We need a folding quadcopter for flying schools that train people for the 2 to 25 kg licence. It's the 1100 mm class, measured diagonally from rotor to rotor. Students practise hovering, looking at things with a camera that goes from level to straight down, and dropping a 1.95 kg load on command. The load mustn't fall if the release loses power. It should also be possible to hang a parcel 180 mm tall while the aircraft stands on the ground. I want 20 minutes of hover from one pack with the load on, and total thrust of at least twice the weight, because beginners need to climb out of trouble.

The schools already own packs, so it has to take theirs: 14 cells, 53.2 V, 22 Ah, 25C, 6.55 kg, 166 wide, 110 high and 255 mm long over the handle. Their lead ends in an AS150U socket. Everything together, pack and load included, stays under 18 kg so that an instructor can lift it. Between lessons it stands in a van rack bay 700 x 600 mm and 720 mm high. One person folds it without tools, and an arm that slips out of the hand mustn't drop and trap fingers. It flies on dry days from -10 to 40 °C, off grass and gravel, and students will land it badly, at up to 3 g.

We'll build about 100 a year. We're a machining and sheet-metal shop. We don't lay up composites, and we only make moulding tools for pieces that we need in the hundreds.

## Design

**1. What the brief fixes**

I size for 18 kg: 177 N, or 44 N a rotor. The pack and load take 8.5 kg, so the aircraft itself may weigh 9.5 kg. The load cases are full thrust on one arm, a 3 g landing with pack and load aboard, and an arm let go while folding.

**2. Propellers: 24 inch**

Neighbouring rotors stand about 780 mm apart, so 610 mm propellers pass with about 170 mm between them. At 30 inches (762 mm) under 20 mm would remain. At 20 inches, ideal hover power rises by a fifth.

Ideal power is 44.1^1.5 / √(2 × 1.225 × 0.292) = 346 W a rotor. At an assumed 62 % overall efficiency, four take 2.2 kW, or 42 A. Using 80 % of the 22 Ah gives 25 minutes.

I rate each rotor at 115 N at 6000 rpm and 3 Nm. By the square law, 44 N needs 1.15 Nm, against the motor's 1.3 Nm continuous and 3 Nm peak.

**3. Arms fold down, with the rotors underneath**

Folded sideways, the two arms on one side would lie on each other: their hinges are 256 mm apart and each motor is 370 mm out. Folding down 88° uses the height that the legs need anyway, and the pods end about 35 mm above the floor.

A rigid propeller laid along a folded arm would reach into the floor, so the blades fold too. Motors hang below the arms: the wake leaves freely, and folded blades lie on the inner side. Foam holders clip on the arm tubes and take the blade tips.

**4. The hinge carries thrust; the latch only carries weight**

The 5 mm hinge pin lies 21.5 mm below the tube's axis, so thrust closes the socket's face on its bracket. Full thrust gives 115 N × 0.37 m = 43 Nm. With contact up to 39 mm above the pin, that is about 1.1 kN at face and pin. Between lug and cheeks this bends the pin with 0.55 kN × 12 mm, or about 540 MPa; fatigue at its tapped ends has to be worked out.

A threaded sleeve would be slower and wouldn't show from a distance whether it is tight. I use an over-centre link with a red lever. An arm of about 1 kg at 0.3 m pulls 2.9 Nm / 44.5 mm = 66 N at the latch. Six disc springs in series hold it with about 250 N, and a shim sets that force.

An arm must stay where it is let go, so the hinge has a brake. On each side, four nested discs press with 0.15 mm × 7100 N/mm ≈ 1070 N. A single steel washer a side, on the bush's bronze flange, would give the pair 2.4 Nm at a friction of 0.3 and a 3.7 mm radius, and 1.6 Nm at 0.2. Both are less than the 2.9 Nm of a level arm, which would sink. The fork has no room for larger washers, so each side has two, keyed to the fork, and between them a bronze plate, pressed on a 3 mm cross pin that turns it with the arm. At a friction of 0.2 the six rubbing faces hold 6 × 0.2 × 1070 N × 3.7 mm = 4.8 Nm, 1.6 times the arm's estimated pull. The price is a firmer push: at 0.3 they hold 7.1 Nm, and lifting an arm level takes up to 10 Nm, or 27 N at the pod.

**5. Tube arms in a sheet-metal box**

Carbon tube is bought cut and drilled. The 30 × 27 arm has a section modulus of 912 mm³; at the socket's mouth, 115 N × 312 mm gives 39 MPa.

Each milled bracket joins a 2.5 mm floor and a 2 mm folded top, 45 mm apart. The 45 Nm there becomes 1.0 kN in each deck, or 250 N on each of four M3 screws. A flat carbon body would need the same brackets, plus separate walls.

**6. Each pod holds its own speed controller**

In the body, the controllers would send three phase leads through every hinge and heat a closed dome. In the pod, the controller lies against a finned aluminium cover, and only a supply pair and signals cross the hinge. Air enters through the cover's gills and passes the windings, drawn by vanes in the bell.

The harness runs 21.5 mm above the pin, so folding takes 21.5 × 1.54 = 33 mm of it. A loose coil in the tube supplies that, and nylon bushes and liners keep the braid off metal at the hinge.

Two 698 bearings carry the 8 mm shaft; a wave spring preloads them with (3.05 - 1.6) × 38 = 55 N. The steel flux ring is pressed 0.07 mm tight on the aluminium cap. At -10 °C it loses 11e-6 × 67 × 30 = 0.02 mm and stays tight.

**7. Blades on pins**

A 40 g blade with its centre 120 mm out pulls 0.04 × 628² × 0.12 = 1.9 kN at 6000 rpm. Hub and cap plate share each 6 mm steel pin. The eye, 22 across and 8 thick round a 9 mm bronze bush, sees about 20 MPa on average in glass-filled nylon. At the bush's edge I estimate 58 MPa, still to be tested.

**8. Pack below, load below the pack**

A pack on top would raise the centre of mass and put the dome in the way of each change. An open tray between the legs lets it slide in from the rear, under a strap and on rubber pads.

The release jaws end 208 mm above the floor, which clears the parcel. Skids 580 mm apart carry foam sleeves.

At 3 g the front crossbar takes 48 N at each tray clamp and 57 N at the hook. Taken as hinged at the legs, 386 mm apart, that is 10.9 Nm at mid-span, or 40 MPa in a 20 × 18 tube.

**9. A pin holds the load, not the servo**

A hook held shut by a servo can be driven open by its load. Here the load lies across a 3.94 mm steel pin, and a servo draws that pin 21 mm lengthwise. Rubbing in the load's loop and in the jaws takes about 2 × 0.3 × 19 = 11 N; the servo gives 0.6 Nm / 21 mm = 29 N continuously.

The camera head, about 20 g, needs under 0.003 Nm even 15 mm off its axis. Its micro servo has 0.2 Nm peak and turns it 90°. Four rubber dampers carry the yoke.

**10. Current**

Each arm is limited to 42 A. Four at once would take about 170 A, so the flight controller caps the sum at 140 A. That is for short climbs, since the supply's lasting limit is 100 A. The packs' AS150U socket mates with an anti-spark plug on the left legs, seen from the front; pulling it isolates everything.

**Making it**

- Brackets, arm sockets, pods, hubs and clamps: milled aluminium, with corner radii that suit small cutters.
- Pins, metal bushes, leg sockets, shafts and bearing seats: turned; hinge pins are hardened and ground.
- Decks, tray and metal plates: laser-cut, bent where needed. The two laminate plates under the dome are routed.
- Dome and camera cover: vacuum-formed, so their walls have draft. Each needs a mould for only 100 pieces a year; whether the shop makes one for so few is still to be asked.
- Liners, plug holder and camera housings: printed nylon.
- Blades (400 of each hand a year) and lamp lenses (400): moulded.
- Bought: tubes, motor stators and magnets, bearings, springs, servos, electronics, plugs and screws. The power and lamp boards are etched to our layout.

**Putting it together**

1. Fit brackets, pillars, leg feet, regulators, radio and power board to the bottom deck.
2. Build the landing gear with release, tray and height sensor, then screw it to the feet.
3. Build each arm with its pod, slide washers, plates and discs into the fork, draw the hinge pin home and press the cross pin through plates and lug. Fit the latch and set its shim.
4. Connect and clip the harnesses; fit top deck, camera, shelf and dome.
5. Fit propellers, then the pack. A propeller comes off with four M3 screws.

**Check against the brief**

- 1100 mm class: met; 1095 mm at the tube axes, 1104 mm at the blades.
- Under 18 kg: 14.05 kg with pack is the budget, 16.0 kg with the load. My tally of pieces is nearer 15.0 kg, hence 17 kg loaded. Both lie within the licence's 2 to 25 kg, but 1 kg of room on a tally doesn't prove the 18 kg: all pieces and leads must be weighed before release.
- 20 minutes: 25 estimated at 18 kg with a warm pack; to be tested. The 20 take 14 Ah; if a pack at -10 °C gives less, it must be warmed before flight.
- Twice the weight in thrust: 460 N rated, about 410 N under the current cap, or 2.3 times at 18 kg, for short climbs only. At the supply's lasting 100 A it is about 1.8 times, so the time that leads and plug bear 140 A must be worked out. To be tested.
- Rack bay: met; 624 × 506 × 643 mm folded.
- Pack: met; the tray is 198 × 242 mm inside and the handle passes over its rim.
- Parcel of 180 mm: met, with 28 mm for its loop.
- Load held without power: met for the load's own pull, which crosses the pin; creep of the pin under vibration is to be tested. Drop on command: 29 N against 11 N on paper; to be tested. Camera from level to straight down: met.
- Folding without tools: met. Arm not dropping: met on paper, 4.8 Nm of brake against 2.9 Nm of arm; to be tested, because its hold depends on friction, and each hinge needs its shim chosen. Wear of 0.06 mm a side would use up the margin, so I still have to set when hinges are shimmed again.
- 3 g landing: the crossbar's 40 MPa is low for carbon tube, but the bending that the splayed legs pass into it is still to be added; 3 × 66 = 198 N at each latch stays below its 250 N; the gear and the latches are to be tested.
- Grass and gravel: not met until the pods' gills have a mesh; wear of the foam sleeves is to be tested.
- -10 to 40 °C: the press fit holds when cold; controller heat at 40 °C is to be tested.

A weak spot I don't accept, and a need missed: the latch has no second catch, so a lever knocked open leaves the arm to the hinge's brake once thrust fades. A 3 g landing pulls 3 × 2.9 = 8.7 Nm, more than the brake's 4.8 Nm, and can drop the arm with its propeller turning. Each lever needs a sprung catch that a thumb releases, which adds a movement to folding. Its place, its guide and its spring have to be worked out so that it clears the lever's swing and leaves room for a finger under the tip.

A weak spot still open: the bells draw dust and grit into the motors, whose air gap is 0.4 mm. The gills need a mesh, and the cooling behind it a new sum.

**Still missing from the model that follows**

- Levers that can't be knocked open.
- A mesh over the pods' gills.

No aircraft goes to a school before they are in.

design.py (build123d, millimetres) builds the pieces and their assembly, and ends with product, the parts list, where each made piece names the folder of its shop programs. Part 1 of 4:

FILE: design.py
"""Folding 1100 mm training quadcopter: inverted motor pods, 24 inch folding propellers, tilting camera, payload hook."""

import math
from bisect import bisect
from collections import defaultdict, namedtuple
from functools import cache

from build123d import *


# A machined hole. kind: drill and ream go through; tap may stop short; flat ends square (counterbore, spot face); bore is a tube's seat.
Bore = namedtuple("Bore", "at into d depth kind", defaults=["drill"])
EAST, WEST, BACK, FRONT, UP, DOWN = (1, 0, 0), (-1, 0, 0), (0, 1, 0), (0, -1, 0), (0, 0, 1), (0, 0, -1)
BASE, ONWARD = (Align.CENTER, Align.CENTER, Align.MIN), (Align.MIN, Align.CENTER, Align.CENTER)
SIDES = (1, -1)
M3_CLOSE, M3_CLEAR, M4_CLEAR, CLINCH_HOLE, SPOT_D, LEAD_IN = 3.2, 3.4, 4.5, 4.2, 9, 0.4


def turn(x, y, angle):
    c, s = math.cos(math.radians(angle)), math.sin(math.radians(angle))
    return x * c - y * s, x * s + y * c


def four(x, y):
    return [(i * x, j * y) for i in SIDES for j in SIDES]


# Body
BODY_HALF, WALL_HALF = 138, 104.5
BODY_BOTTOM, BODY_TOP = 434.5, 484
SHEET, BEND_R, WALL_CORNER = 2, 2, 1.5
FLOOR_T = 2.5
FLOOR_TOP, ROOF = BODY_BOTTOM + FLOOR_T, BODY_TOP - SHEET
DECK_FLAT = BODY_HALF - SHEET - BEND_R
DECK_OPENING = 160
ARM_ANGLES = (-45, 45, 135, 225)
ROTOR_SENSE = (-1, 1, -1, 1)  # 1 turns anticlockwise seen from above
ROTOR_REST = (7, -8, 3, -2)
LEG_Y, FOOT_PITCH, PILLAR_LINE, PILLAR_X = 66, 34, 126, 51
FOOT_PILLARS = [p for side in SIDES for p in four(PILLAR_LINE, LEG_Y + side * FOOT_PITCH / 2)]
END_PILLARS = four(PILLAR_X, PILLAR_LINE)
BRACKET_SCREWS = [(r, side * 15.5) for r in (150, 163) for side in SIDES]  # along and across the arm
CORNER_SCREWS = [turn(*p, angle) for angle in ARM_ANGLES for p in BRACKET_SCREWS]
ANTENNAS, ANTENNA_TOP, SMA_HOLE = [(side * 73, 122) for side in SIDES], 643, 6.5
WALL_GROMMET, GROMMET_HOLE, SPARE_HOLE = (41, 449), 12.5, (33, 465.5)  # x, z; the camera lead's plug, 12.2 over its corners, passes the hole
FLOOR_GROMMET, FLOOR_GROMMET_HOLE, MAIN_GROMMET, MAIN_GROMMET_HOLE = (-103, -32), 16, (-100, -62), 25  # they pass the leads' plugs and lugs

# Dome; rows are (radius, height), (y, half width, rise), (x, height) for the scoop and (y, height) for the tail
DOME_PROFILE = [(112, 0), (110.5, 20), (106.5, 36), (99.5, 52), (89, 69), (78, 77.5), (64, 83), (40, 88), (0, 92)]
ROOF_ROWS = [(-80, 24, 0), (-71, 30, 1.5), (-48, 46, 5.5), (-22, 58, 8.5), (5, 62, 10), (27, 62, 13.5), (68, 54, 14), (94, 40, 0)]
RIDGE_ROWS, RIDGE_FLAT = [(-80, 17, 0), (-71, 18, 7.5), (-48, 21, 6), (-22, 21, 4), (5, 21, 2.5), (45, 21, 0)], 0.35
SCOOP = [(60, 96), (76, 63), (86, 50), (97, 44.5), (118, 42)]
TAIL = [(58, 109), (94, 46), (125, 42)]
STEP_DEPTH, STEP_HEIGHTS, STEP_LENGTHS = 2.5, [(25, 0), (32, 1), (48, 1), (62, 0)], [(53, 1), (61, 0)]
DOME_WALL, DOME_BLEND, FLANGE_D = 2, 5, 258
GASKET_RADII, GASKET_T, DOME_GAP = (110, 119), 1.5, 1  # spacers under the screws leave the foam squeezed by a third
DOME_SCREW_R, DOME_ANGLES = 123, range(0, 360, 60)
DOME_SCREWS = [turn(0, DOME_SCREW_R, angle) for angle in DOME_ANGLES]
STRIP_RADII, STRIP_T, STRIP_SEAM = (117, FLANGE_D / 2), 1.5, 1  # a ring of six strips holds the flange down

# The supply, the limits that are set in each speed controller, and the only current at which the pack opens
PACK_VOLTS, ROTOR_RPM, PHASE_AMPS, ARM_AMPS, SHORT_AMPS = 53.2, 6000, 47, 42, 400

# Electronics under the dome
POST_HEIGHT, PILLAR_LENGTH, PLATE_T = 12, ROOF - FLOOR_TOP, 2
BOARD_HALF, BOARD_CORNER, BOARD_T = 52, 18, 2
BOARD_POSTS = four(46, 24)
SOCKET_R, SOCKET_PIN_PITCH, SOCKET_PIN_HOLE = 51, 7.2, 2.7  # XT60PW pins
RIBBON_AT, REGULATOR_PLUG_X = (0, 44), 47
THROTTLE_PLUGS = [(19, -44), (19, 44), (-19, 44), (-19, -44)]
MAIN_TERMINALS, TERMINAL, LUG_T, LUG_LENGTH = [(-38, -11), (-38, 11)], (10, 10, 8), 1.5, 21  # plus, minus
TERMINAL_PINS, TERMINAL_PIN_HOLE = [(2.54 * (i - 1.5), 2.54 * (j - 1.5)) for i in range(4) for j in range(4)], 1.5
SHELF_POSTS, MAST_PILLARS, CONTROLLER_PADS = four(66, 66), four(34, 30), four(15, 28)
REGULATOR_ANGLES, REGULATOR_R, REGULATOR_PITCH = {"Regulator 5 V": 0, "Regulator 12 V": 180, "Regulator 6 V": -90}, 80, 36
HARNESS_D, CLIP_R, CLIP_POST_T, CLIP_W, CLIP_T = 9, 100, 11, 9, 1.2  # a clip grips each arm's harness between its plugs and the hinge
RADIO_AT, RADIO_SCREWS = (0, 88), four(28, 15)

# Arm: u along the tube, w square to it and up, from the point between the two hinge pins
ARM_R, ARM_Z, DIHEDRAL = 179, 465, 5
ARM_TUBE_D, ARM_TUBE_BORE, TUBE_PLAY = 30, 27, 0.1
ARM_TUBE_FROM, ARM_TUBE_LENGTH, MOTOR_U = 14, 309, 370
PIN_W, LINK_PIN_W, PIN_D, PIN_PLAY = 21.5, 23, 5, 0.03  # the arm's pin lies below the tube's axis, the link's above it
FOLD, LINK_SWING, LEVER_SWING = 88, 75, 70
BRACKET_W, CHEEK_R, TONGUE_T, TONGUE_R, CABLE_WAY = 40, 5, 6, 144, 20
LUG_W, LUG_R, LUG_STOP, BUSH_D, BUSH_FLANGE = 18, 5.2, 5.5, 7, 0.9
WEB_U = -LUG_STOP - 1.5  # the back of the bracket's web
TAIL_R, TAIL_END, TAIL_KNEE = 170.5, -35, -25  # the bracket's tail backs the folded arm's buffer
BUFFER, BUFFER_W = (LUG_W, 6, 4), -30  # 80 Shore A; the folded arm lies on it
LEDGE_U, LEDGE_W = -2.35, -33.3  # behind the buffer the lug's heel meets this ledge at 92 degrees, with the stowed blades still 8 mm from the tray
DISC_D, DISC_BORE, DISC_T, DISC_CONE = 10, 5.2, 0.5, 0.25  # disc spring DIN 2093 A10: 325 N at three quarters of its cone
# On each side of the lug four nested discs press two friction washers, and between them a plate that turns with the arm, on the bush's flange with 1070 N: at a friction of 0.2 the six faces hold 4.8 Nm against the arm's 2.9
FRICTION_KEY, FRICTION_KEY_D, FRICTION_KEY_LENGTH = (9, 3), 3, 26  # the cross pin that turns the plates, by its place from the hinge pin
HINGE_DISCS, HINGE_SPRING, FRICTION_T, FRICTION_TAB, HINGE_SHIM, FOLD_PIN_D = 4, 2.1, 1, 14, 0.5, 6  # the shim is chosen from 0.3 to 0.7 to give that friction
FRICTION_FROM = LUG_W / 2 + BUSH_FLANGE
FORK_HALF, FORK_TOP = FRICTION_FROM + 3 * FRICTION_T + HINGE_SPRING + HINGE_SHIM, -12.5
SOCKET_D, SOCKET_END, SOCKET_BOLT_U, HOOK_U, HOOK_TOP, HOOK_W = 35, 58, 32, 13.3, 29.3, 20
SOCKET_STEPS = [(18, SOCKET_D / 2), (25, SOCKET_D / 2 - 0.2), (52, SOCKET_D / 2 - 0.4), (SOCKET_END, SOCKET_D / 2 - 0.6)]  # the barrel up to each u, and its radius
EAR_US, EAR_W, EAR_R, EAR_HALF = (29, 53), -21, 3.8, 5.5
SLIT, SAW_D, SAW_U, SAW_W = 1, 40, 34, -33
LINK_W, LINK_EYE, LINK_STOP, LATCH_PLAY = 10, 4, 4.3, 0.3
LINK_TOE, LINK_TAIL, LEVER_UNDER = (3.8, -4.1), 17, -3.3  # the toe keeps the open link within 3 degrees of level; the shut lever lies on the tail
LINK_SPAN, LEVER_W, LEVER_SLOT = 20, 20, 9.8
NOSE_AT, NOSE_R = turn(-4.5, 0, -20), 2.5  # the nose rests 20 degrees past centre
# The nose pushes a steel strike 1 mm into six discs in series. Pin play and the link's stretch take 0.15 of it: 250 N when shut, 320 N over centre, and 0.4 Nm holds the lever down
STRIKE, LATCH_DISCS, LATCH_SPRING, LATCH_SHIM = (HOOK_W - 0.5, 9.6, 1.5), 6, 3.5, 0.3  # the shim is chosen from 0.1 to 0.5, so that the lever shuts with the same force on every arm
HOOK_BACK_U, STRIKE_POST, STRIKE_ROOM = 5.8, 8, 0.5  # the strike slides on a post between a screw's head and the hook's face
STRIKE_U = round(LINK_SPAN + NOSE_AT[0] - NOSE_R - STRIKE[2], 2)
HOOK_FACE_U, SPRING_FLOOR_U = STRIKE_U - STRIKE_ROOM, STRIKE_U - LATCH_SPRING - LATCH_SHIM
# The harness touches only nylon: a bush in the bracket and a liner in each end of the tube, all wide enough for its plug
BUSH_WAY, LINER_WAY, LINER_D, SOCKET_WAY, INSERT_D, INSERT_LENGTH = 17.2, 17.5, ARM_TUBE_BORE - 0.3, ARM_TUBE_BORE - 1, 4, 4
SOCKET_LINER_US, POD_LINER_LENGTH = (7, 40), 21

# Pod, from the point where the rotor axis crosses the tube's
POD_R, POD_BACK, POD_NOSE, NECK_HALF, NOSE_HALF = 35, -87, 42, 19.5, 20.5
POD_TOP, POD_UNDER, POD_FLOOR, POD_CEILING = 17.5, -10.5, -6.5, 10
NECK_END, NECK_SHOULDER, CHANNEL_END, CHANNEL_FILLET, CLAMP_GAP = -41, 11, -41.5, 5, 0.5
CLAMP_US, CLAMP_T, CLAMP_EAR_TOP, CLAMP_EAR_UNDER, POD_BOLT_U = (-82, -73), 20, 7, -5, -61
COVER_SCREWS, COVER_SEAT = [(u, side * t) for u, t in ((-34, 14.5), (33.5, 15.5)) for side in SIDES], 9
POD_POSTS, POD_POST_R, POD_MOAT_R, POD_POST_TOP = [(-2.75, side * 14.5) for side in SIDES], 3, 5.8, 19.5
FIN_PITCH, NECK_FIN_PITCH, GROOVE_W, GROOVE_FLOOR, GILL_FLOOR, GILL_FROM = 4.5, 4, 2.5, 12.5, 3, 21.5
CROWN_R, NECK_RIM, NECK_RIM_R = 73, 2.5, 18.3
INLET_R, INLET_TOP = 31.5, 4  # air comes in through the gills and goes down through both halves to the windings
CAVITY = (58, 36)
LAMP_HALF, LAMP_BACK, LAMP_FLOOR, LAMP_TOP = 13, 36, 4, 14.5
LAMP_BOARD, LAMP_LEAD_Z = (20, 7.5, 1), 7
PHASE_U, PHASE_PLUG, PHASE_TOP, PHASE_POLES, BULLET = -23, (22, 7), -2, (-7, 0, 7), (3.5, 8)  # the motor's plug mates as the cover goes on
PHASE_SCREWS, PHASE_SEAT, PHASE_FLANGE, PHASE_EAR = [(PHASE_U, side * 14.5) for side in SIDES], POD_FLOOR - 1, 1, 3  # its flange lies under the base

# Motor
BELL_D, BELL_TOP, BELL_JOINT, BELL_END = 70, -11, -36.6, -41
RING_BORE, MAGNET_BORE, STATOR_D, STATOR_BORE, STACK_TOP, STACK = 67, 62.8, 62, 24, -17, 15
COIL_RISE = 2.3
BELL_LAP, BELL_PRESS = 5, 0.07  # the flux ring is pressed on an unbroken spigot with retaining compound; the fit alone holds 20 Nm, and 12 Nm when 40 K colder
BEARING_D, BEARING_W, SHAFT_D, BEARING_GAP = 19, 6, 8, 9  # 698 bearings
SPIGOT_T, CARRIER_D, INNER_SPACER_D, LIP_BORE = 1, 38, 11, 16
PRELOAD_SPRING, PRELOAD_FREE = (18.8, 15.6, 1.6), 3.05  # holds the bearings against the spigot with 55 N, whatever their width
BEARING_TOPS = (POD_UNDER - SPIGOT_T, POD_UNDER - SPIGOT_T - BEARING_W - BEARING_GAP)
BEARINGS_END, CAP_FLOOR, SHAFT_HEAD_D, SHAFT_HEAD_T = BEARING_TOPS[1] - BEARING_W, -36, 12, 2
MOTOR_SCREWS = [turn(14.5, 0, 45 + 90 * k) for k in range(4)]
VANES, VANE_W, FAN_RADII, FAN_FLOOR = 8, 5, (19, 31.5), -39.5  # the bell's cap is a fan

# Propeller: 24 x 8 inch. Rows are (from the pivot, leading edge, trailing edge, thickness, blade angle)
PROP_D, PIVOT_X, POST_X, HUB_T, HUB_SCREWS = 610, 26, 12, 6, four(7, 10)
HUB_W, HUB_CAP_T, HUB_CAP_PAD, HUB_RIB_W = 18, 4.5, 2.5, 12
ROOT_R, ROOT_T, ROOT_DRAFT = 11, 8, 2  # a blade pulls with 1.9 kN at 6000 rpm: 20 MPa in the eye and the neck, 58 at the bush's edge
ROOT_BUSH_D, BLADE_PIN_D, BLADE_WASHER, WASHER_T = 9, 6, (HUB_W, 6.4), 0.5
WAVE_SPRING, WAVE_FREE, WAVE_SEAT, WAVE_GAP = (11.8, 9.5), 4.3, 1.85, 0.15  # presses with 60 N: 0.15 Nm of friction against the 0.04 of a blade's weight; thrust lays the washer on the hub
HUB_UNDER = BELL_END - HUB_T
BLADE_Z = HUB_UNDER - WAVE_GAP - WASHER_T - ROOT_T / 2
HUB_CAP_TOP = BLADE_Z - ROOT_T / 2 - WASHER_T
BLADE_LENGTH = PROP_D / 2 - PIVOT_X
BLADE_ROWS = [(0, 10.5, -10.5, 4.2, 0), (10, 10.3, -10.7, 4.2, 0), (19, 11.3, -13.5, 4.2, 6), (30, 13.5, -21.5, 4.2, 15), (44, 16, -30, 4.1, 19), (60, 17.5, -34, 4, 19),
              (83, 18, -33, 3.8, 16.5), (113, 18, -28.5, 3.5, 13), (148, 17, -23, 3.1, 10.5), (188, 16, -17.5, 2.7, 8.5), (223, 15, -13, 2.3, 7.5), (248, 14, -10, 2, 6.5),
              (264, 13, -8, 1.7, 6.5), (272, 11.5, -5.5, 1.5, 6), (277, 9, -2, 1.3, 6), (BLADE_LENGTH, 6.5, 1, 1.2, 6)]
SPINE_ROWS = [(4, 18, 7.8, 0, 0), (11, 18, 7.6, 0, 0), (19, 16, 6.8, -0.2, 6), (28, 11.5, 5.8, -0.3, 13.5), (36, 6, 4.8, 0, 17), (43, 1.6, 1.2, 0.3, 19)]  # the root's boss runs out: (from the pivot, width, thickness, height, angle)
ROOT_CORES, CORE_W = [((9, 0), (37, 0), -0.8), ((7.5, 5), (29, 3), -0.4), ((7.5, -5), (29, -3), -1.2)], 1.2  # slots from above (from, to, floor) keep the boss's walls under 4.5
BLADE_LAND, BLADE_CAMBER, BLADE_STOW, BLADE_SWING = 0.9, 0.035, 90, 100

HOLDER_T, HOLDER_SIDE, HOLDER_SLOT = 15, [(49, -64), (49, -22), (27, 12)], (32, 4)
HOLDERS_AT = [(390, y) for y in (-100, -15, 70, 155)]

# Landing gear: s runs up a leg from the skid's axis
SKID_X, SLEEVE_D, SKID_D, SKID_BORE, SKID_LENGTH = 290, 44, 25, 22, 506
SKID_Z, SLEEVE_LENGTH, SLEEVE_FROM = SLEEVE_D / 2, 167, 82
SPLAY, LEG_D, LEG_BORE, LEG_FROM, LEG_LENGTH, FITTING_D = 22, 20, 18, 14, 408, 25
COS_SPLAY = math.cos(math.radians(SPLAY))
FOOT_T, FOOT_LUG, FOOT_LUG_T, FOOT_DROP, FOOT_SCREW_Y, FOOT_SCREW_Z = 3, 6.5, 5.5, 12, 6, -6.5
LEG_TOP = (BODY_BOTTOM - FOOT_T - SKID_Z) / COS_SPLAY
FOOT_X = SKID_X - LEG_TOP * math.sin(math.radians(SPLAY))
LEG_SOCKET_LENGTH, LEG_SOCKET_BOLT, SPOT_HALF = 48, -42, 11.8
TEE_HALF, TEE_LENGTH, TEE_SHOULDER, TEE_TOP, TEE_BOLT = 16, 28, 17, 35, 29
CROSS_Z, SENSOR_Z = 262.5, 65
CROSS_S, SENSOR_S = (CROSS_Z - SKID_Z) / COS_SPLAY, (SENSOR_Z - SKID_Z) / COS_SPLAY
CROSS_X = SKID_X - CROSS_S * math.sin(math.radians(SPLAY))
SENSOR_TUBE_X = SKID_X - SENSOR_S * math.sin(math.radians(SPLAY))
SLEEVE_ENDS, BRANCH_D, BRANCH_END, BRANCH_FLOOR, BRANCH_BOLT = (-11, 20), 24, 35, 16.5, 28
CLAMP_HALF, CLAMP_PITCH, CLAMP_LENGTH, CLAMP_W = 12, 27, 34, 6

# Tray, battery and plug
TRAY_Z, TRAY_X, TRAY_Y, TRAY_CLAMP_X = CROSS_Z + CLAMP_HALF, 101, 123, 81
TRAY_END_HALF, TRAY_END_H, TRAY_SIDE_HALF, TRAY_SIDE_H = 90, 23.5, 106, 28.5
STRAP_SLOT, STRAP_Z, SIDE_HOLE_Y, SIDE_HOLE_D, END_HOLES = (56, 9), 19, 48, 4, [(25.5, 12), (18.5, 8)]
TRAY_SCREWS = [p for side in SIDES for p in four(TRAY_CLAMP_X, LEG_Y + side * CLAMP_PITCH / 2)]
PAD_T, STRAP_W, STRAP_T = 3, 50, 1.5
PACK_W, PACK_H, PACK_FRONT, PACK_CAP, PACK_SEAM, PACK_BACK = 166, 110, -112, -94, 78, 112
PACK_Z = TRAY_Z + SHEET + PAD_T + PACK_H / 2
PLUG_CLAMP_S, PLUG_S, PLUG_SIZE, PLUG_Y, HOLDER_WALL = 326, 302, (15, 30, 31), -20, 2
PLUG_OUT = CLAMP_HALF + SHEET + 3 + PLUG_SIZE[0] / 2
HOLDER_SCREWS = [(PLUG_Y + side * 8, PLUG_S + 22.5) for side in SIDES]
CONDUIT_D, CONDUIT_BORE, MAIN_LEAD_D = 18, 15, 6.3

# Height sensor
SENSOR_X, SENSOR_TUBE_END, SENSOR_CLAMP_W, RADAR_SCREWS = -192, -155, 22, four(31, 38)
SENSOR_SCREWS = [p for side in SIDES for p in four(6, LEG_Y + side * CLAMP_PITCH / 2)]

# Payload release, from the servo's shaft
RELEASE_AT = (0, -28.5, 232.5)
SERVO_Y, SERVO_SIZE, SERVO_SCREWS = -10, (40, 20), [(y - 10, z) for y, z in four(24, 5)]  # standard servo: 40 x 20 case, holes 48 x 10
FRAME_T, HORN_R, HORN_SHUT, HORN_SWING, RELEASE_LINK = 5, 21, -23, 60, 13
HORN_TIP, RELEASE_PIN_Z, RELEASE_PIN_D, RELEASE_PIN_TIP = turn(0, -HORN_R, HORN_SHUT), -18.5, 3.94, -59  # fully drawn, 11 mm of the pin stay in its guide and the link leans 8 degrees
RELEASE_GUIDE_D = 4
CLEVIS_Y = HORN_TIP[0] - math.sqrt(RELEASE_LINK**2 - (HORN_TIP[1] - RELEASE_PIN_Z) ** 2)
LINK_BUSH_D, LINK_BUSH_FROM, HORN_FACE, HORN_T = 4.5, 2.6, 5, 3.5
HANGER_W, HANGER_SCREWS = 8, [(side * 6, -15.8) for side in SIDES]

# Camera
CAMERA_Y, CAMERA_Z, CAMERA_TILT = -178, 443, 90
CAMERA_BRACKET_W, CAMERA_WALL_SCREWS, CAMERA_TOP_SCREWS = 33, [(x, 459 + z) for x, z in four(10, 7)], four(11.5, 16.5)
DAMPERS, DAMPER_H, DAMPER_NECK, THIN_SHEET = four(22, 20), 8, 6, 1.5
YOKE_TOP, YOKE_T, YOKE_ARM, YOKE_SCREWS = ROOF - DAMPER_H - THIN_SHEET, 8.5, (23, 26.5), [(side * 27, 0) for side in SIDES]
COVER_HALF, COVER_R, COVER_END_R, COVER_AXIS, COVER_WALL, COVER_DRAFT = 31, 25, 19, 447.5, 1.3, 3
COVER_EARS = [*four(15, 26.5), *[(side * 34, 0) for side in SIDES]]
HEAD_HALF, HEAD_H, HEAD_FRONT, HEAD_SEAM, HEAD_BACK = 15, 23, -12, 5, 10
TILT_SERVO, TILT_SERVO_X, TILT_SERVO_END, TILT_SPLINE = (16.8, 8, 23.5), 11, 5.5, 3.2  # an 8 mm micro servo stands in the yoke's right boss


def cut_holes(holes):
    """Takes the holes out of the part that is being built; seats get a lead-in."""
    add([Solid.make_cylinder(h.d / 2, h.depth, Plane(h.at, z_dir=h.into)) for h in holes], mode=Mode.SUBTRACT)
    for h in holes:
        ends = [Plane(h.at, z_dir=h.into), Plane(Vector(h.at) + Vector(h.into) * h.depth, z_dir=-Vector(h.into))]
        for mouth in ends[:{"bore": 1, "ream": 2}.get(h.kind, 0)]:
            add(Solid.make_cone(h.d / 2 + LEAD_IN, h.d / 2 - LEAD_IN, 2 * LEAD_IN, mouth), mode=Mode.SUBTRACT)


def cross_bolt(at, along, seat, radius=None):
    """The bolt hole through a fitting; a round one of this radius gets a spot face on each side."""
    at, along = Vector(at), Vector(along)
    spots = [Bore(tuple(at + along * side * (radius + 0.2)), tuple(along * -side), SPOT_D, radius + 0.2 - seat, "flat") for side in SIDES if radius]
    return [*spots, Bore(tuple(at + along * seat), tuple(-along), M3_CLOSE, 2 * seat)]


def between(rows, at):
    """The sizes at a place between rows, with the knees rounded."""
    def straight(x):
        k = min(max(bisect([row[0] for row in rows], x), 1), len(rows) - 1)
        a, b = rows[k - 1], rows[k]
        share = min(max((x - a[0]) / (b[0] - a[0]), 0), 1)
        return [p + (q - p) * share for p, q in zip(a[1:], b[1:])]
    return [sum(sizes) / 5 for sizes in zip(*(straight(at + step) for step in range(-2, 3)))]


def ring(outside, bore, length, start=0, edge=0):
    """A sleeve along z."""
    with BuildPart() as part:
        with BuildSketch(Plane.XY.offset(start)):
            Circle(outside / 2)
            Circle(bore / 2, mode=Mode.SUBTRACT)
        extrude(amount=length)
        if edge:
            chamfer(part.edges().filter_by(GeomType.CIRCLE).group_by(SortBy.RADIUS)[-1], edge)
    return part.part


def spun(outline):
    """A turned piece from its (radius, z) outline."""
    with BuildPart() as part:
        with BuildSketch(Plane.XZ):
            Polygon(*outline, align=None)
        revolve(axis=Axis.Z)
    return part.part


def flange(plane, width, height, corner=0, thickness=SHEET, radius=BEND_R):
    """A flange bent up from a sheet. The plane's origin is on the underside at the start of the bend, its x points outward and its y up."""
    outer = radius + thickness
    with BuildPart() as part:
        with BuildSketch(plane):
            with Locations((0, outer)):
                Circle(outer)
                Circle(radius, mode=Mode.SUBTRACT)
            Rectangle(outer, outer, align=Align.MIN, mode=Mode.INTERSECT)
            with Locations((radius, outer)):
                Rectangle(thickness, height - outer, align=Align.MIN)
        extrude(amount=width / 2, both=True)
        if corner:
            rim = part.edges().group_by(Axis(plane.origin, plane.y_dir))[-1]
            fillet(rim.sort_by(SortBy.LENGTH)[:2], corner)
    return part.part


def upright(origin, outward, up):
    return Plane(origin, x_dir=outward, z_dir=Vector(outward).cross(Vector(up)))


# ---------------------------------------------------------------- body

def deck_outline(half, edge):
    with BuildSketch() as sketch:
        Polygon(*[turn(half, side * edge, 90 * k) for k in range(4) for side in (-1, 1)], align=None)
    return sketch.sketch


@cache
def top_deck_face():
    with BuildSketch() as sketch:
        add(deck_outline(DECK_FLAT, WALL_HALF))
        Circle(DECK_OPENING / 2, mode=Mode.SUBTRACT)
        for places, d in ((FOOT_PILLARS + END_PILLARS + CORNER_SCREWS, M3_CLEAR), (DOME_SCREWS + SHELF_POSTS, CLINCH_HOLE), (ANTENNAS, SMA_HOLE)):
            with Locations(*places):
                Circle(d / 2, mode=Mode.SUBTRACT)
    return sketch.sketch


WALL_HOLES = [*[Bore((x, -BODY_HALF, z - ROOF), BACK, CLINCH_HOLE, SHEET) for x, z in CAMERA_WALL_SCREWS],
              Bore((WALL_GROMMET[0], -BODY_HALF, WALL_GROMMET[1] - ROOF), BACK, GROMMET_HOLE, SHEET),
              Bore((SPARE_HOLE[0], -BODY_HALF, SPARE_HOLE[1] - ROOF), BACK, M3_CLOSE, SHEET)]


@cache
def make_top_deck():
    with BuildPart() as part:
        extrude(top_deck_face(), amount=SHEET)
        for way in (EAST, BACK, WEST, FRONT):
            add(flange(upright(Vector(way) * DECK_FLAT + (0, 0, SHEET), way, DOWN), 2 * WALL_HALF, BODY_TOP - BODY_BOTTOM, WALL_CORNER))
        cut_holes(WALL_HOLES)
    return part.part


REGULATOR_SCREWS = [turn(REGULATOR_R, side * REGULATOR_PITCH / 2, angle) for angle in REGULATOR_ANGLES.values() for side in SIDES]
CLIP_POSTS = [turn(CLIP_R, CLIP_POST_T, angle) for angle in ARM_ANGLES]
UNIT_SCREWS = REGULATOR_SCREWS + [(RADIO_AT[0] + x, RADIO_AT[1] + y) for x, y in RADIO_SCREWS]


@cache
def make_bottom_deck():
    with BuildPart() as part:
        with BuildSketch() as sketch:
            add(deck_outline(BODY_HALF - SHEET - 0.5, WALL_HALF - 3))  # its corners clear the brackets' tails
            fillet(sketch.vertices(), 2)
            for places, d in ((FOOT_PILLARS + END_PILLARS + CORNER_SCREWS + UNIT_SCREWS, M3_CLEAR), (BOARD_POSTS + CLIP_POSTS, CLINCH_HOLE),
                              ([FLOOR_GROMMET], FLOOR_GROMMET_HOLE), ([MAIN_GROMMET], MAIN_GROMMET_HOLE)):
                with Locations(*places):
                    Circle(d / 2, mode=Mode.SUBTRACT)
        extrude(amount=FLOOR_T)
    return part.part


def dome_skin(inset):
    """The bowl with its crest and side steps, inset from the outer face."""
    side = Spline(*DOME_PROFILE, tangents=[(-0.07, 1), (-1, 0)], mode=Mode.PRIVATE)

    def outer(along, angle):
        r, z, _ = side @ along
        r -= STEP_DEPTH * between(STEP_HEIGHTS, z)[0] * between(STEP_LENGTHS, abs(turn(0, r, angle)[1]))[0]
        x, y = turn(0, r, -angle)
        for rows, flat in ((ROOF_ROWS, 0), (RIDGE_ROWS, RIDGE_FLAT)):
            half, rise = between(rows, y)
            z += rise * math.cos(min(max(abs(x) / half - flat, 0) / (1 - flat), 1) * math.pi / 2) ** 2
        return Vector(x, y, z)

    def inner(along, angle):
        normal = (outer(min(along + 0.01, 1), angle) - outer(max(along - 0.01, 0), angle)).cross(outer(along, angle + 1) - outer(along, angle - 1))
        point = outer(along, angle) - normal.normalized() * inset
        return point if along else Vector(point.X, point.Y, 0)

    hoops = [Edge.make_spline([inner(k / 44, angle) for angle in range(0, 360, 4)], periodic=True, parameters=list(range(91))) for k in (*range(44), 43.4, 43.7, 43.9)]
    return Solid.make_loft([*(Wire([hoop]) for hoop in hoops), Vertex(*(outer(1, 0) - (0, 0, inset)))])


@cache
def dome_body(inset):
    skin, scoop = dome_skin(inset), Edge.make_spline([Vector(p) for p in SCOOP])
    (top_y, top_z), (knee_y, knee_z), (end_y, end_z) = TAIL
    with BuildPart() as part:
        add(skin)
        with BuildSketch(Plane.XZ.offset(-100)):
            with BuildLine():
                curve = Spline(*[scoop @ (k / 8) + (scoop % (k / 8)).cross(Vector(UP)) * inset for k in range(9)])
                Polyline(curve @ 1, (end_y + 5, top_z), curve @ 0)
            make_face()
            mirror(about=Plane.YZ)
        extrude(amount=200, dir=FRONT, mode=Mode.SUBTRACT)
        fillet([e for e in part.edges() if e.center().Z > 30 and abs(e.center().X) > 50], DOME_BLEND - inset)
        with BuildSketch(Plane.YZ):
            with BuildLine():
                slope = FilletPolyline((top_y - 1.2 * inset, top_z), (knee_y - 0.55 * inset, knee_z - inset), (end_y, end_z - inset), radius=4 + inset)
                Polyline(slope @ 1, (end_y, top_z), slope @ 0)
            make_face()
        extrude(amount=100, both=True, mode=Mode.SUBTRACT)
        rim = part.edges(Select.LAST).filter_by(GeomType.BSPLINE)
        fillet([e for e in rim if abs(e.center().X) > 3 and e.center().Y > 60 and e.center().Z > 38], DOME_BLEND - inset)
    return part.part


DOME_HOLES = [Bore((x, y, DOME_WALL), DOWN, 3.6, DOME_WALL) for x, y in DOME_SCREWS]


@cache
def make_dome():
    outside, inside = dome_body(0), dome_body(DOME_WALL)
    with BuildPart() as part:
        add(outside)
        Cylinder(FLANGE_D / 2, DOME_WALL, align=BASE)
        add(inside, mode=Mode.SUBTRACT)
        cut_holes(DOME_HOLES)
    return part.part


@cache
def make_dome_strip():
    half = DOME_ANGLES.step / 2
    with BuildPart() as part:
        with BuildSketch():
            Circle(STRIP_RADII[1])
            Circle(STRIP_RADII[0], mode=Mode.SUBTRACT)
            with Locations((0, STRIP_SEAM / 2 / math.sin(math.radians(half)))):
                Polygon((0, 0), turn(0, FLANGE_D, -half), turn(0, FLANGE_D, half), align=None, mode=Mode.INTERSECT)
            with Locations(DOME_SCREWS[0]):
                Circle(M3_CLEAR / 2, mode=Mode.SUBTRACT)
        extrude(amount=STRIP_T)
    return part.part


@cache
def make_dome_gasket():
    with BuildPart() as part:
        with BuildSketch():
            Circle(GASKET_RADII[1])
            Circle(GASKET_RADII[0], mode=Mode.SUBTRACT)
        extrude(amount=GASKET_T)
    return part.part


SHELF_HOLES = [Bore((x, y, PLATE_T), DOWN, M3_CLEAR, PLATE_T) for x, y in SHELF_POSTS + MAST_PILLARS]
MAST_HOLES = [Bore((x, y, PLATE_T), DOWN, M3_CLEAR, PLATE_T) for x, y in MAST_PILLARS]


@cache
def make_shelf():
    with BuildPart() as part:
        with BuildSketch():
            RectangleRounded(146, 146, 7)
            with PolarLocations(57, 4):
                SlotOverall(70, 16, rotation=90, mode=Mode.SUBTRACT)
        extrude(amount=PLATE_T)
        cut_holes(SHELF_HOLES)
    return part.part


@cache
def make_receiver_plate():
    with BuildPart() as part:
        with BuildSketch():
            RectangleRounded(80, 72, 6)
            Circle(12, mode=Mode.SUBTRACT)
        extrude(amount=PLATE_T)
        cut_holes(MAST_HOLES)
    return part.part


@cache
def make_power_board():
    with BuildPart() as part:
        with BuildSketch():
            add(deck_outline(BOARD_HALF, BOARD_HALF - BOARD_CORNER))
            with Locations(*BOARD_POSTS):
                Circle(1.6, mode=Mode.SUBTRACT)
            with Locations(*MAIN_TERMINALS), Locations(*TERMINAL_PINS):
                Circle(TERMINAL_PIN_HOLE / 2, mode=Mode.SUBTRACT)
            with Locations(*[turn(SOCKET_R, side * SOCKET_PIN_PITCH / 2, angle) for angle in ARM_ANGLES for side in SIDES]):
                Circle(SOCKET_PIN_HOLE / 2, mode=Mode.SUBTRACT)
        extrude(amount=BOARD_T)
    return part.part


# ---------------------------------------------------------------- folding arm

def in_arm(r, z):
    """(u, w) of a point given by its distance from the centre and its height."""
    return turn(r - ARM_R, z - ARM_Z, -DIHEDRAL)


PLUMB = (turn(0, 1, -DIHEDRAL)[0], 0, turn(0, 1, -DIHEDRAL)[1])
PIN_HOLES = [Bore((0, BRACKET_W / 2, w), FRONT, PIN_D, BRACKET_W, "ream") for w in (LINK_PIN_W, -PIN_W)]
BRACKET_HOLES = [*PIN_HOLES, Bore((0, BRACKET_W / 2, -PIN_W), FRONT, FOLD_PIN_D, BRACKET_W / 2 - FORK_HALF + 1, "ream"),
                 *[Bore((in_arm(r, z)[0], t, in_arm(r, z)[1]), tuple(Vector(PLUMB) * way), 3, TONGUE_T, "tap")
                   for r, t in BRACKET_SCREWS for z, way in ((ROOF, -1), (FLOOR_TOP, 1))]]


@cache
def make_corner_bracket():
    low, high, tail_root = FLOOR_TOP + TONGUE_T, ROOF - TONGUE_T, in_arm(TAIL_R, FLOOR_TOP)

    def web(z):
        return ARM_R + WEB_U / math.cos(math.radians(DIHEDRAL)) - (z - ARM_Z) * math.tan(math.radians(DIHEDRAL))

    with BuildPart() as part:
        with BuildSketch(Plane.XZ) as profile:
            Polygon(in_arm(TONGUE_R, FLOOR_TOP), tail_root, (tail_root[0], TAIL_END), (LEDGE_U, TAIL_END), (LEDGE_U, TAIL_KNEE), (0, 0), in_arm(ARM_R - 2, ROOF), in_arm(TONGUE_R, ROOF), align=None)
            with BuildSketch(mode=Mode.SUBTRACT) as window:
                Polygon(in_arm(TONGUE_R - 9, low), in_arm(web(low), low), in_arm(web(high), high), in_arm(TONGUE_R - 9, high), align=None)
                fillet(window.vertices(), 5.2)
            with Locations((0, (LINK_PIN_W - PIN_W) / 2)):
                SlotCenterToCenter(LINK_PIN_W + PIN_W, 2 * CHEEK_R, rotation=90)
            fillet([profile.vertices().sort_by_distance((*corner, 0))[0] for corner in ((-CHEEK_R, in_arm(ARM_R, ROOF)[1]), tail_root, (LEDGE_U, TAIL_KNEE))], 3.1)
        extrude(amount=BRACKET_W / 2, both=True)
        with BuildSketch(Plane.YZ.offset(CHEEK_R)):
            Circle(CABLE_WAY / 2)
        extrude(amount=-2 * CHEEK_R - 4, mode=Mode.SUBTRACT)
        with BuildSketch(Plane.YZ.offset(CHEEK_R)):  # fork for the socket's lug; its back wall carries the buffer and keeps the friction washers from turning
            with Locations((0, LEDGE_W)):
                RectangleRounded(2 * FORK_HALF, FORK_TOP - LEDGE_W, 2.6, align=(Align.CENTER, Align.MIN))
        extrude(amount=-CHEEK_R - LUG_STOP, mode=Mode.SUBTRACT)
        with BuildSketch(Plane.XY.offset(LINK_PIN_W - LINK_STOP)):  # fork for the link; its floor stops the link both ways
            SlotOverall(30, LINK_W + LATCH_PLAY)
        extrude(amount=12, mode=Mode.SUBTRACT)
        cut_holes(BRACKET_HOLES)
    return part.part


def small_plate(size):
    with BuildPart() as part:
        Box(*size, align=BASE)
    return part.part


@cache
def make_fold_buffer():
    return small_plate(BUFFER)


@cache
def make_friction_washer():
    with BuildPart() as part:
        with BuildSketch() as sketch:
            Circle(DISC_D / 2)
            with Locations((-LUG_STOP, 0)):  # the tab lies on the fork's back wall
                Rectangle(3, FRICTION_TAB, align=(Align.MIN, Align.CENTER))
            fillet(sketch.vertices(), 0.5)
            Circle(DISC_BORE / 2, mode=Mode.SUBTRACT)
        extrude(amount=FRICTION_T)
    return part.part


@cache
def make_friction_plate():
    """Its tail is pressed on the cross pin, so it turns with the arm between two washers that can't."""
    reach = math.hypot(*FRICTION_KEY)
    with BuildPart() as part:
        with BuildSketch():
            Circle(DISC_D / 2)
            SlotCenterPoint((reach / 2, 0), (reach, 0), 2 * FRICTION_KEY_D)
            Circle(DISC_BORE / 2, mode=Mode.SUBTRACT)
            with Locations((reach, 0)):
                Circle(FRICTION_KEY_D / 2 - 0.01, mode=Mode.SUBTRACT)
        extrude(amount=FRICTION_T)
    return part.part


@cache
def make_latch_strike():
    with BuildPart() as part:
        with BuildSketch():
            RectangleRounded(*STRIKE[:2], 0.5)
            Circle(CLINCH_HOLE / 2 + 0.15, mode=Mode.SUBTRACT)
        extrude(amount=STRIKE[2])
    return part.part


SOCKET_SEAT = SOCKET_D / 2 - 0.7
LUG_HEEL = [Vector(turn(along, BUFFER[2] - LUG_STOP, FOLD - 90)) + (0, -PIN_W) for along in (0, HOOK_U + 2)]
HOOK_BACK_FACE = [(CHEEK_R, SOCKET_D / 2), (HOOK_BACK_U, LINK_PIN_W - 2.5), (HOOK_BACK_U, LINK_PIN_W + 4.5), (7.2, HOOK_TOP)]  # clears the link's toe, and lifts the link as the arm comes up
SPRING_POCKET = Bore((HOOK_FACE_U, 0, LINK_PIN_W), WEST, DISC_D + 0.2, HOOK_FACE_U - SPRING_FLOOR_U, "flat")
POST_HOLE = Bore((CHEEK_R, 0, LINK_PIN_W), EAST, CLINCH_HOLE, SPRING_FLOOR_U - CHEEK_R)
SOCKET_HOLES = [Bore((0, LUG_W / 2, -PIN_W), FRONT, BUSH_D, LUG_W, "ream"),
                Bore((FRICTION_KEY[0], FRICTION_FROM, FRICTION_KEY[1] - PIN_W), FRONT, FRICTION_KEY_D - 0.02, 2 * FRICTION_FROM, "ream"),
                Bore((SOCKET_END, 0, 0), WEST, ARM_TUBE_D + TUBE_PLAY, SOCKET_END - ARM_TUBE_FROM, "bore"),
                *cross_bolt((SOCKET_BOLT_U, 0, 0), BACK, SOCKET_SEAT, SOCKET_D / 2),
                *[Bore((u, EAR_HALF, EAR_W), FRONT, M3_CLEAR, EAR_HALF, "flat") for u in EAR_US],
                *[Bore((u, -EAR_HALF, EAR_W), BACK, 3, EAR_HALF, "tap") for u in EAR_US]]


@cache
def make_arm_socket():
    radius, keel = SOCKET_D / 2, 8
    with BuildPart() as part:
        with BuildSketch(Plane.YZ.offset(CHEEK_R)) as collar:
            Circle(radius + 0.5)
            Rectangle(HOOK_W, HOOK_TOP, align=(Align.CENTER, Align.MIN))
            Rectangle(LUG_W, PIN_W + 2, align=(Align.CENTER, Align.MAX))
            fillet([v for v in collar.vertices() if 10 < abs(v.Y) < radius], 5.2)
        extrude(amount=HOOK_U - CHEEK_R)
        with BuildSketch(Plane.XZ):  # the sloped back of the hook, the step that keeps the strike level, and room for the heel
            Polygon(*HOOK_BACK_FACE, (CHEEK_R, HOOK_TOP), align=None)
            with Locations((HOOK_FACE_U, LINK_PIN_W - STRIKE[1] / 2 - 0.4)):
                Rectangle(HOOK_U, HOOK_TOP, align=Align.MIN)
            with Locations((0, -PIN_W)):
                Rectangle(2 * HOOK_U, 5, align=(Align.MIN, Align.MAX))
        extrude(amount=radius, both=True, mode=Mode.SUBTRACT)
        with BuildSketch(Plane.XZ) as lug:  # hinge lug; its heel meets the buffer
            with Locations((0, -PIN_W)):
                Circle(LUG_R)
                Rectangle(CHEEK_R, LUG_R, align=Align.MIN)
            Polygon(*LUG_HEEL, (LUG_HEEL[1].X, -PIN_W), (0, -PIN_W), align=None)
            fillet(lug.vertices().sort_by_distance((LUG_R, LUG_HEEL[0].Y, 0))[0], 1.6)
            Rectangle(2 * HOOK_U, 100, mode=Mode.INTERSECT)
        extrude(amount=LUG_W / 2, both=True)
        for end, r in SOCKET_STEPS:  # barrel, with a flat keel for the pinch ears
            lean = math.degrees(math.atan(keel / radius) + math.acos(r / math.hypot(keel, radius)))
            with BuildSketch(Plane.YZ.offset(HOOK_U)):
                Circle(r)
                Polygon((0, 0), turn(0, -r, -lean), (-keel, -radius), (keel, -radius), turn(0, -r, lean), align=None)
            extrude(amount=end - HOOK_U)
        with BuildSketch(Plane.XZ) as ears:
            with Locations(*[(u, EAR_W) for u in EAR_US]):
                Circle(EAR_R)
                Rectangle(2 * EAR_R, 4, align=(Align.CENTER, Align.MIN))
            with Locations((SOCKET_END + 5, -radius)):
                Rectangle(SOCKET_END + 5 - HOOK_U, 1, align=(Align.MAX, Align.MIN))
            fillet([v for v in ears.vertices() if abs(v.Y + radius) < 0.01 and HOOK_U + 1 < v.X < SOCKET_END], 2.6)
            Rectangle(2 * SOCKET_END, 100, mode=Mode.INTERSECT)
        extrude(amount=EAR_HALF, both=True)
        with BuildSketch(Plane.XZ):
            SlotCenterPoint((SOCKET_END, SAW_W), (SAW_U, SAW_W), SAW_D)
        extrude(amount=SLIT / 2, both=True, mode=Mode.SUBTRACT)
        cut_holes([*SOCKET_HOLES, SPRING_POCKET, POST_HOLE, Bore((CHEEK_R, 0, 0), EAST, SOCKET_WAY, ARM_TUBE_FROM)])
    return part.part


LINK_HOLES = [Bore((u, LINK_W / 2, 0), FRONT, PIN_D + 0.03, LINK_W, "ream") for u in (0, LINK_SPAN)]


@cache
def make_latch_link():
    heel = [turn(-along, -LINK_STOP, -LINK_SWING) for along in (1, 3)]
    far, near, end, foot, blend = LINK_SPAN + LINK_EYE, LINK_SPAN - LINK_EYE, LINK_SPAN + LINK_TAIL, SOCKET_STEPS[1][1] - LINK_PIN_W, 4.2
    with BuildPart() as part:
        with BuildSketch(Plane.XZ):
            with BuildLine():
                Polyline(turn(-LINK_EYE, 0, 30), *heel)
                ThreePointArc(heel[1], (9, 16), (far, LEVER_UNDER + blend))
                RadiusArc((far, LEVER_UNDER + blend), (far + blend, LEVER_UNDER), -blend)
                Polyline((far + blend, LEVER_UNDER), (end, LEVER_UNDER), (end, foot), (LINK_SPAN, foot))  # the foot stands on the socket, so the nose stays past centre
                RadiusArc((LINK_SPAN, foot), (near, foot + LINK_EYE), LINK_EYE)
                Line((near, foot + LINK_EYE), (near, 4))
                RadiusArc((near, 4), (LINK_EYE, 4), -(LINK_SPAN / 2 - LINK_EYE))
                Polyline((LINK_EYE, 4), LINK_TOE, (0, -LINK_EYE))
                RadiusArc((0, -LINK_EYE), turn(-LINK_EYE, 0, 30), LINK_EYE)
            make_face()
        extrude(amount=LINK_W / 2, both=True)
        cut_holes(LINK_HOLES)
    return part.part


LEVER_HOLES = [Bore((0, LEVER_W / 2, 0), FRONT, PIN_D, LEVER_W, "ream")]


@cache
def make_latch_lever():
    boss, tip = 4.5, 49
    nose = [Vector(NOSE_AT) + turn(NOSE_R, 0, angle) for angle in (105, 180, 228)]
    with BuildPart() as part:
        with BuildSketch(Plane.XZ):
            with BuildLine():
                ThreePointArc(*nose)
                Polyline(nose[2], (-1.5, -boss), (2, -boss), (9, LEVER_UNDER), (LINK_TAIL, LEVER_UNDER))
                Spline((LINK_TAIL, LEVER_UNDER), (23, 0.5), (33, 5.5), (tip - 1, 10.5))
                RadiusArc((tip - 1, 10.5), (tip - 2, 13.5), -1.8)
                Spline((tip - 2, 13.5), (30, 9), (18, 5), (12, boss), tangents=[(-1, -0.25), (-1, 0)])
                Polyline((12, boss), (-0.5, boss), nose[0])
            make_face()
        extrude(amount=LEVER_W / 2, both=True)
        with BuildSketch():  # rounded thumb pad, and the slot for the link
            with Locations((tip - 40, 0)):
                RectangleRounded(80, LEVER_W + 0.2, 7)
            SlotCenterPoint((-10, 0), (LEVER_SLOT, 0), LINK_W + LATCH_PLAY, mode=Mode.SUBTRACT)
        extrude(amount=20, both=True, mode=Mode.INTERSECT)
        cut_holes(LEVER_HOLES)
    return part.part


PIN_THREAD, PIN_PILOT = 8, 10
LEVER_PIN_LENGTH = LEVER_W + 0.2


def pin_holes(length):
    return [Bore((0, 0, side * length / 2), (0, 0, -side), 3, PIN_THREAD, "tap") for side in SIDES]

def tapped_pin(length, pilot):
    with BuildPart() as part:
        Cylinder((PIN_D - PIN_PLAY) / 2, length)
        chamfer(part.edges().filter_by(GeomType.CIRCLE), 0.3)
        cut_holes([*pin_holes(length), *[h._replace(d=2.5, depth=min(pilot, length / 2)) for h in pin_holes(length)]])
    return part.part


@cache
def make_hinge_pin():
    """Shorter than the bracket, so that its end screws clamp the cheeks."""
    return tapped_pin(BRACKET_W - 0.2, PIN_PILOT)


@cache
def make_lever_pin():
    """Drilled through, and longer than the lever: its end screws tighten on the pin, so the lever's thin fork keeps its play on the link."""
    return tapped_pin(LEVER_PIN_LENGTH, LEVER_PIN_LENGTH)


FOLD_PIN_LENGTH = BRACKET_W + 0.2
FOLD_PIN_STEP = BRACKET_W / 2 + FORK_HALF - HINGE_SHIM - FOLD_PIN_LENGTH / 2
FOLD_PIN_ROUNDS = [(PIN_D - PIN_PLAY, -FOLD_PIN_LENGTH / 2, FOLD_PIN_STEP), (FOLD_PIN_D - PIN_PLAY, FOLD_PIN_STEP, FOLD_PIN_LENGTH / 2)]


@cache
def make_fold_pin():
    """The screw in its thin end draws it flush with the cheek, and so its shoulder sets the disc springs."""
    with BuildPart() as part:
        for d, start, end in FOLD_PIN_ROUNDS:
            with Locations((0, 0, start)):
                Cylinder(d / 2, end - start, align=BASE)
        chamfer([edge for end in (0, -1) for edge in part.edges().group_by(Axis.Z)[end]], 0.3)
        cut_holes([*pin_holes(FOLD_PIN_LENGTH), *[h._replace(d=2.5, depth=PIN_PILOT) for h in pin_holes(FOLD_PIN_LENGTH)]])
    return part.part


BUSH_BORE, BUSH_LENGTH, BUSH_SEAT_R, BUSH_FLANGE_R = PIN_D + 0.03, 8, BUSH_D / 2 + 0.015, 4.75
BUSH_OUTSIDE = [(BUSH_SEAT_R - 0.3, -BUSH_LENGTH), (BUSH_SEAT_R, 0.3 - BUSH_LENGTH), (BUSH_SEAT_R, 0), (BUSH_FLANGE_R, 0), (BUSH_FLANGE_R, BUSH_FLANGE)]


@cache
def make_hinge_bush():
    return spun([(BUSH_BORE / 2, -BUSH_LENGTH), *BUSH_OUTSIDE, (BUSH_BORE / 2, BUSH_FLANGE)])


def lined_way(outside, mouths):
    """A nylon sleeve along z from its outer (radius, z) outline, which starts and ends on the bore; the bore's mouths are rounded."""
    with BuildPart() as part:
        with BuildSketch(Plane.XZ) as section:
            Polygon(*outside, align=None)
            for corner, radius in zip((outside[0], outside[-1]), mouths):
                fillet(section.vertices().sort_by_distance((*corner, 0))[0], radius)
        revolve(axis=Axis.Z)
    return part.part


@cache
def make_cable_bush():
    """Its flange lies on the bracket's face, and two barbed fingers snap out behind the web."""
    r, way, lip, barb, finger = CABLE_WAY / 2 - 0.1, BUSH_WAY / 2, CABLE_WAY / 2 + 1.5, CABLE_WAY / 2 + 0.45, 6
    back, front, catch = WEB_U - 2.2, CHEEK_R + 1.5, WEB_U - 0.2
    with BuildPart() as part:
        add(lined_way([(way, back), (r, back), (r, CHEEK_R), (lip, CHEEK_R), (lip, front), (way, front)], (0.8, 2.4)))
        with BuildSketch(Plane.XZ) as barbs:
            Polygon((r - 0.2, back), (barb, catch - 0.5), (barb, catch), (r - 0.2, catch), align=None)
        for angle in (0, 180):
            revolve(barbs.sketch.rotate(Axis.Z, angle - 15), Axis.Z, 30)
        with Locations(*[(0, side * (finger + 1) / 2, back) for side in SIDES]):
            Box(2 * lip, 1, 10, align=BASE, mode=Mode.SUBTRACT)
    return part.part


INSERT_SEAT = LINER_D / 2 - 0.2


def insert_holes(z):
    return [Bore((side * LINER_D, 0, z), (-side, 0, 0), d, LINER_D - end) for side in SIDES for d, end in ((INSERT_D + 1.5, INSERT_SEAT), (INSERT_D, 0))]


@cache
def make_socket_liner():
    """Its trumpet lines the socket's mouth; two inserts take the screws that lock the tube."""
    (start, end), way, nose = SOCKET_LINER_US, LINER_WAY / 2, SOCKET_WAY / 2 - 0.15
    with BuildPart() as part:
        add(lined_way([(way, start), (nose, start), (nose, ARM_TUBE_FROM), (LINER_D / 2, ARM_TUBE_FROM), (LINER_D / 2, end - 1), (LINER_D / 2 - 0.6, end), (way, end)], (3.5, 3)))
        cut_holes(insert_holes(SOCKET_BOLT_U))
    return part.part


TUBE_END_U = ARM_TUBE_FROM + ARM_TUBE_LENGTH - MOTOR_U


@cache
def make_pod_liner():
    """Its collar covers the tube's cut end; two inserts take the screws that lock the pod."""
    start, end, way, collar = TUBE_END_U - POD_LINER_LENGTH, TUBE_END_U + 1, LINER_WAY / 2, ARM_TUBE_D / 2 - 0.5
    with BuildPart() as part:
        add(lined_way([(way, start), (LINER_D / 2 - 0.6, start), (LINER_D / 2, start + 1), (LINER_D / 2, TUBE_END_U), (collar, TUBE_END_U), (collar, end), (way, end)], (3, 3)))
        cut_holes(insert_holes(POD_BOLT_U))
    return part.part


def carbon_tube(outside, bore, length, holes, d=M3_CLEAR):
    """Roll-wrapped tube along z, bought ground, cut to length and cross-drilled."""
    with BuildPart() as part:
        add(ring(outside, bore, length))
        cut_holes([Bore(tuple(Vector(0, 0, z) + Vector(side) * outside), tuple(-Vector(side)), d, outside * walls) for z, side, walls in holes])
    return part.part


@cache
def make_arm_tube():
    return carbon_tube(ARM_TUBE_D, ARM_TUBE_BORE, ARM_TUBE_LENGTH, [(SOCKET_BOLT_U - ARM_TUBE_FROM, BACK, 2), (MOTOR_U + POD_BOLT_U - ARM_TUBE_FROM, EAST, 2)], M3_CLOSE)


# ---------------------------------------------------------------- motor pod

@cache
def pod_outline():
    with BuildSketch() as sketch:
        Circle(POD_R)
        Rectangle(-POD_BACK, 2 * NECK_HALF, align=(Align.MAX, Align.CENTER))
        Rectangle(POD_NOSE, 2 * NOSE_HALF, align=(Align.MIN, Align.CENTER))
        fillet([v for v in sketch.vertices() if abs(v.X) < POD_R - 1], 14)
        fillet(sketch.vertices().group_by(Axis.X)[-1], 4)
        with Locations(*[(sum(CLAMP_US) / 2, side * CLAMP_T) for side in SIDES]):
            SlotCenterToCenter(CLAMP_US[1] - CLAMP_US[0], 7)
    return sketch.sketch


def neck_rim():
    with BuildPart() as part:
        with BuildSketch(Plane.YZ.offset(POD_BACK)):
            Circle(NECK_RIM_R)
        extrude(amount=NECK_RIM)
    return part.part


def pod_inside(side, depth):
    """What both halves lose at their joint: the tube's bed, the clamp gap, the controller's room and the cable way."""
    bed = (ARM_TUBE_D + TUBE_PLAY) / 2
    with BuildPart() as part:
        with BuildSketch(Plane.YZ.offset(CHANNEL_END)):
            Circle(bed)
        extrude(amount=POD_BACK - CHANNEL_END - 1)
        fillet(part.edges().sort_by(Axis.X)[-1], CHANNEL_FILLET)
        with Locations((NECK_END, 0, 0)):
            Box(60, 60, 2 * CLAMP_GAP, align=(Align.MAX, Align.CENTER, Align.CENTER))
        with BuildSketch():
            RectangleRounded(*CAVITY, 4.5)
            with Locations((NECK_END + 5, 0)):
                RectangleRounded(26, 19, 4.5)
        extrude(amount=side * depth)
    return part.part


def air_inlets(amount):
    with BuildPart() as part:
        with BuildSketch() as sketch:
            Circle(INLET_R)
            Rectangle(2 * POD_R, 2 * GILL_FROM, mode=Mode.SUBTRACT)
            fillet(sketch.vertices(), 2.6)
        extrude(amount=amount)
    return part.part


def ear_relief(start, amount):
    with BuildPart() as part:
        with BuildSketch(Plane.XY.offset(start)):
            with Locations(*[(CLAMP_US[1] - 10.5, side * (CLAMP_T + 6.5)) for side in SIDES]):
                RectangleRounded(30, 20, 2.6)
        extrude(amount=amount)
    return part.part


# Grooves between the fins: (u, from, to, floor), each mirrored across the pod
GROOVE_US = [-27.5 + k * FIN_PITCH for k in range(13)]
NECK_GROOVE_US = [-65 + k * NECK_FIN_PITCH for k in range(7)]
COVER_GROOVES = [*[(u, 2, 7 if abs(u - POD_POSTS[0][0]) < 4 else POD_R - 7, GROOVE_FLOOR) for u in GROOVE_US],
                 *[(GROOVE_US[0] - k * FIN_PITCH, 2, 8.5, GROOVE_FLOOR) for k in (1, 2)],
                 *[(u, GILL_FROM, POD_R + 1, GILL_FLOOR) for u in GROOVE_US],
                 *[(u, 17.5, NECK_HALF + 2, GILL_FLOOR) for u in NECK_GROOVE_US],
                 *[(u, 13.5, 17.5, NECK_SHOULDER - 0.5) for u in NECK_GROOVE_US]]
BASE_GROOVES = [(u, 17.5, NECK_HALF + 2, -GILL_FLOOR) for u in NECK_GROOVE_US]


def grooves(rows, amount):
    return [extrude(Pos(u, side * (start + end) / 2, floor) * SlotCenterToCenter(end - start, GROOVE_W, rotation=90), amount)
            for u, start, end, floor in rows for side in SIDES]


CLAMP_SCREWS = [(u, side * CLAMP_T) for u in CLAMP_US for side in SIDES]
POD_BOLT_SEAT = POD_TOP - 0.5
POD_COVER_HOLES = [*[Bore((u, t, POD_TOP), DOWN, 6.2, POD_TOP - COVER_SEAT, "flat") for u, t in COVER_SCREWS],
                   *[Bore((u, t, 0), UP, M3_CLEAR, COVER_SEAT) for u, t in COVER_SCREWS],
                   *[Bore((u, t, CLAMP_EAR_TOP), DOWN, 3, CLAMP_EAR_TOP, "tap") for u, t in CLAMP_SCREWS],
                   *[Bore((u, t, POD_CEILING), UP, 3, POD_POST_TOP - POD_CEILING, "tap") for u, t in POD_POSTS],
                   Bore((POD_BOLT_U, 0, POD_BOLT_SEAT + 1), DOWN, SPOT_D, 1, "flat"), Bore((POD_BOLT_U, 0, POD_BOLT_SEAT), DOWN, M3_CLOSE, 3),
                   Bore((LAMP_BACK, 0, LAMP_LEAD_Z), WEST, 4, LAMP_BACK - CAVITY[0] / 2)]


@cache
def pod_cover_blank():
    outline = pod_outline()
    with BuildPart() as part:
        with BuildSketch(Plane.YZ.offset(NECK_END)):  # crown
            with Locations((0, POD_TOP - CROWN_R)):
                Circle(CROWN_R)
        extrude(amount=POD_NOSE - NECK_END)
        with BuildSketch(Plane.YZ.offset(NECK_END)):  # neck
            Circle(POD_TOP)
            Rectangle(2 * POD_R, 2 * NECK_SHOULDER)
        extrude(amount=POD_BACK - NECK_END)
        add(neck_rim())
        extrude(outline, amount=POD_TOP + 1, mode=Mode.INTERSECT)
        with Locations((GROOVE_US[-1] + 3.5, 0, LAMP_TOP)):
            Box(20, 2 * POD_R, 10, align=(Align.MIN, Align.CENTER, Align.MIN), mode=Mode.SUBTRACT)
        with BuildSketch(Plane.XY.offset(LAMP_FLOOR)):
            with Locations((LAMP_BACK + 10, 0)):
                RectangleRounded(20, 2 * LAMP_HALF, 1.6)
        extrude(amount=20, mode=Mode.SUBTRACT)
        with Locations(*[(u, t, LAMP_TOP) for u, t in POD_POSTS]):
            Cylinder(POD_POST_R, POD_POST_TOP - LAMP_TOP, align=BASE)
        add([pod_inside(1, POD_CEILING), ear_relief(CLAMP_EAR_TOP, 20), air_inlets(INLET_TOP)], mode=Mode.SUBTRACT)
        cut_holes(POD_COVER_HOLES)
    return part.part


@cache
def make_pod_cover():
    blank, slots, moat = pod_cover_blank(), grooves(COVER_GROOVES, 20), ring(2 * POD_MOAT_R, 2 * POD_POST_R, 10, LAMP_TOP)
    with BuildPart() as part:
        add(blank)
        add(slots, mode=Mode.SUBTRACT)
        with Locations(*POD_POSTS):
            add(moat, mode=Mode.SUBTRACT)
    return part.part
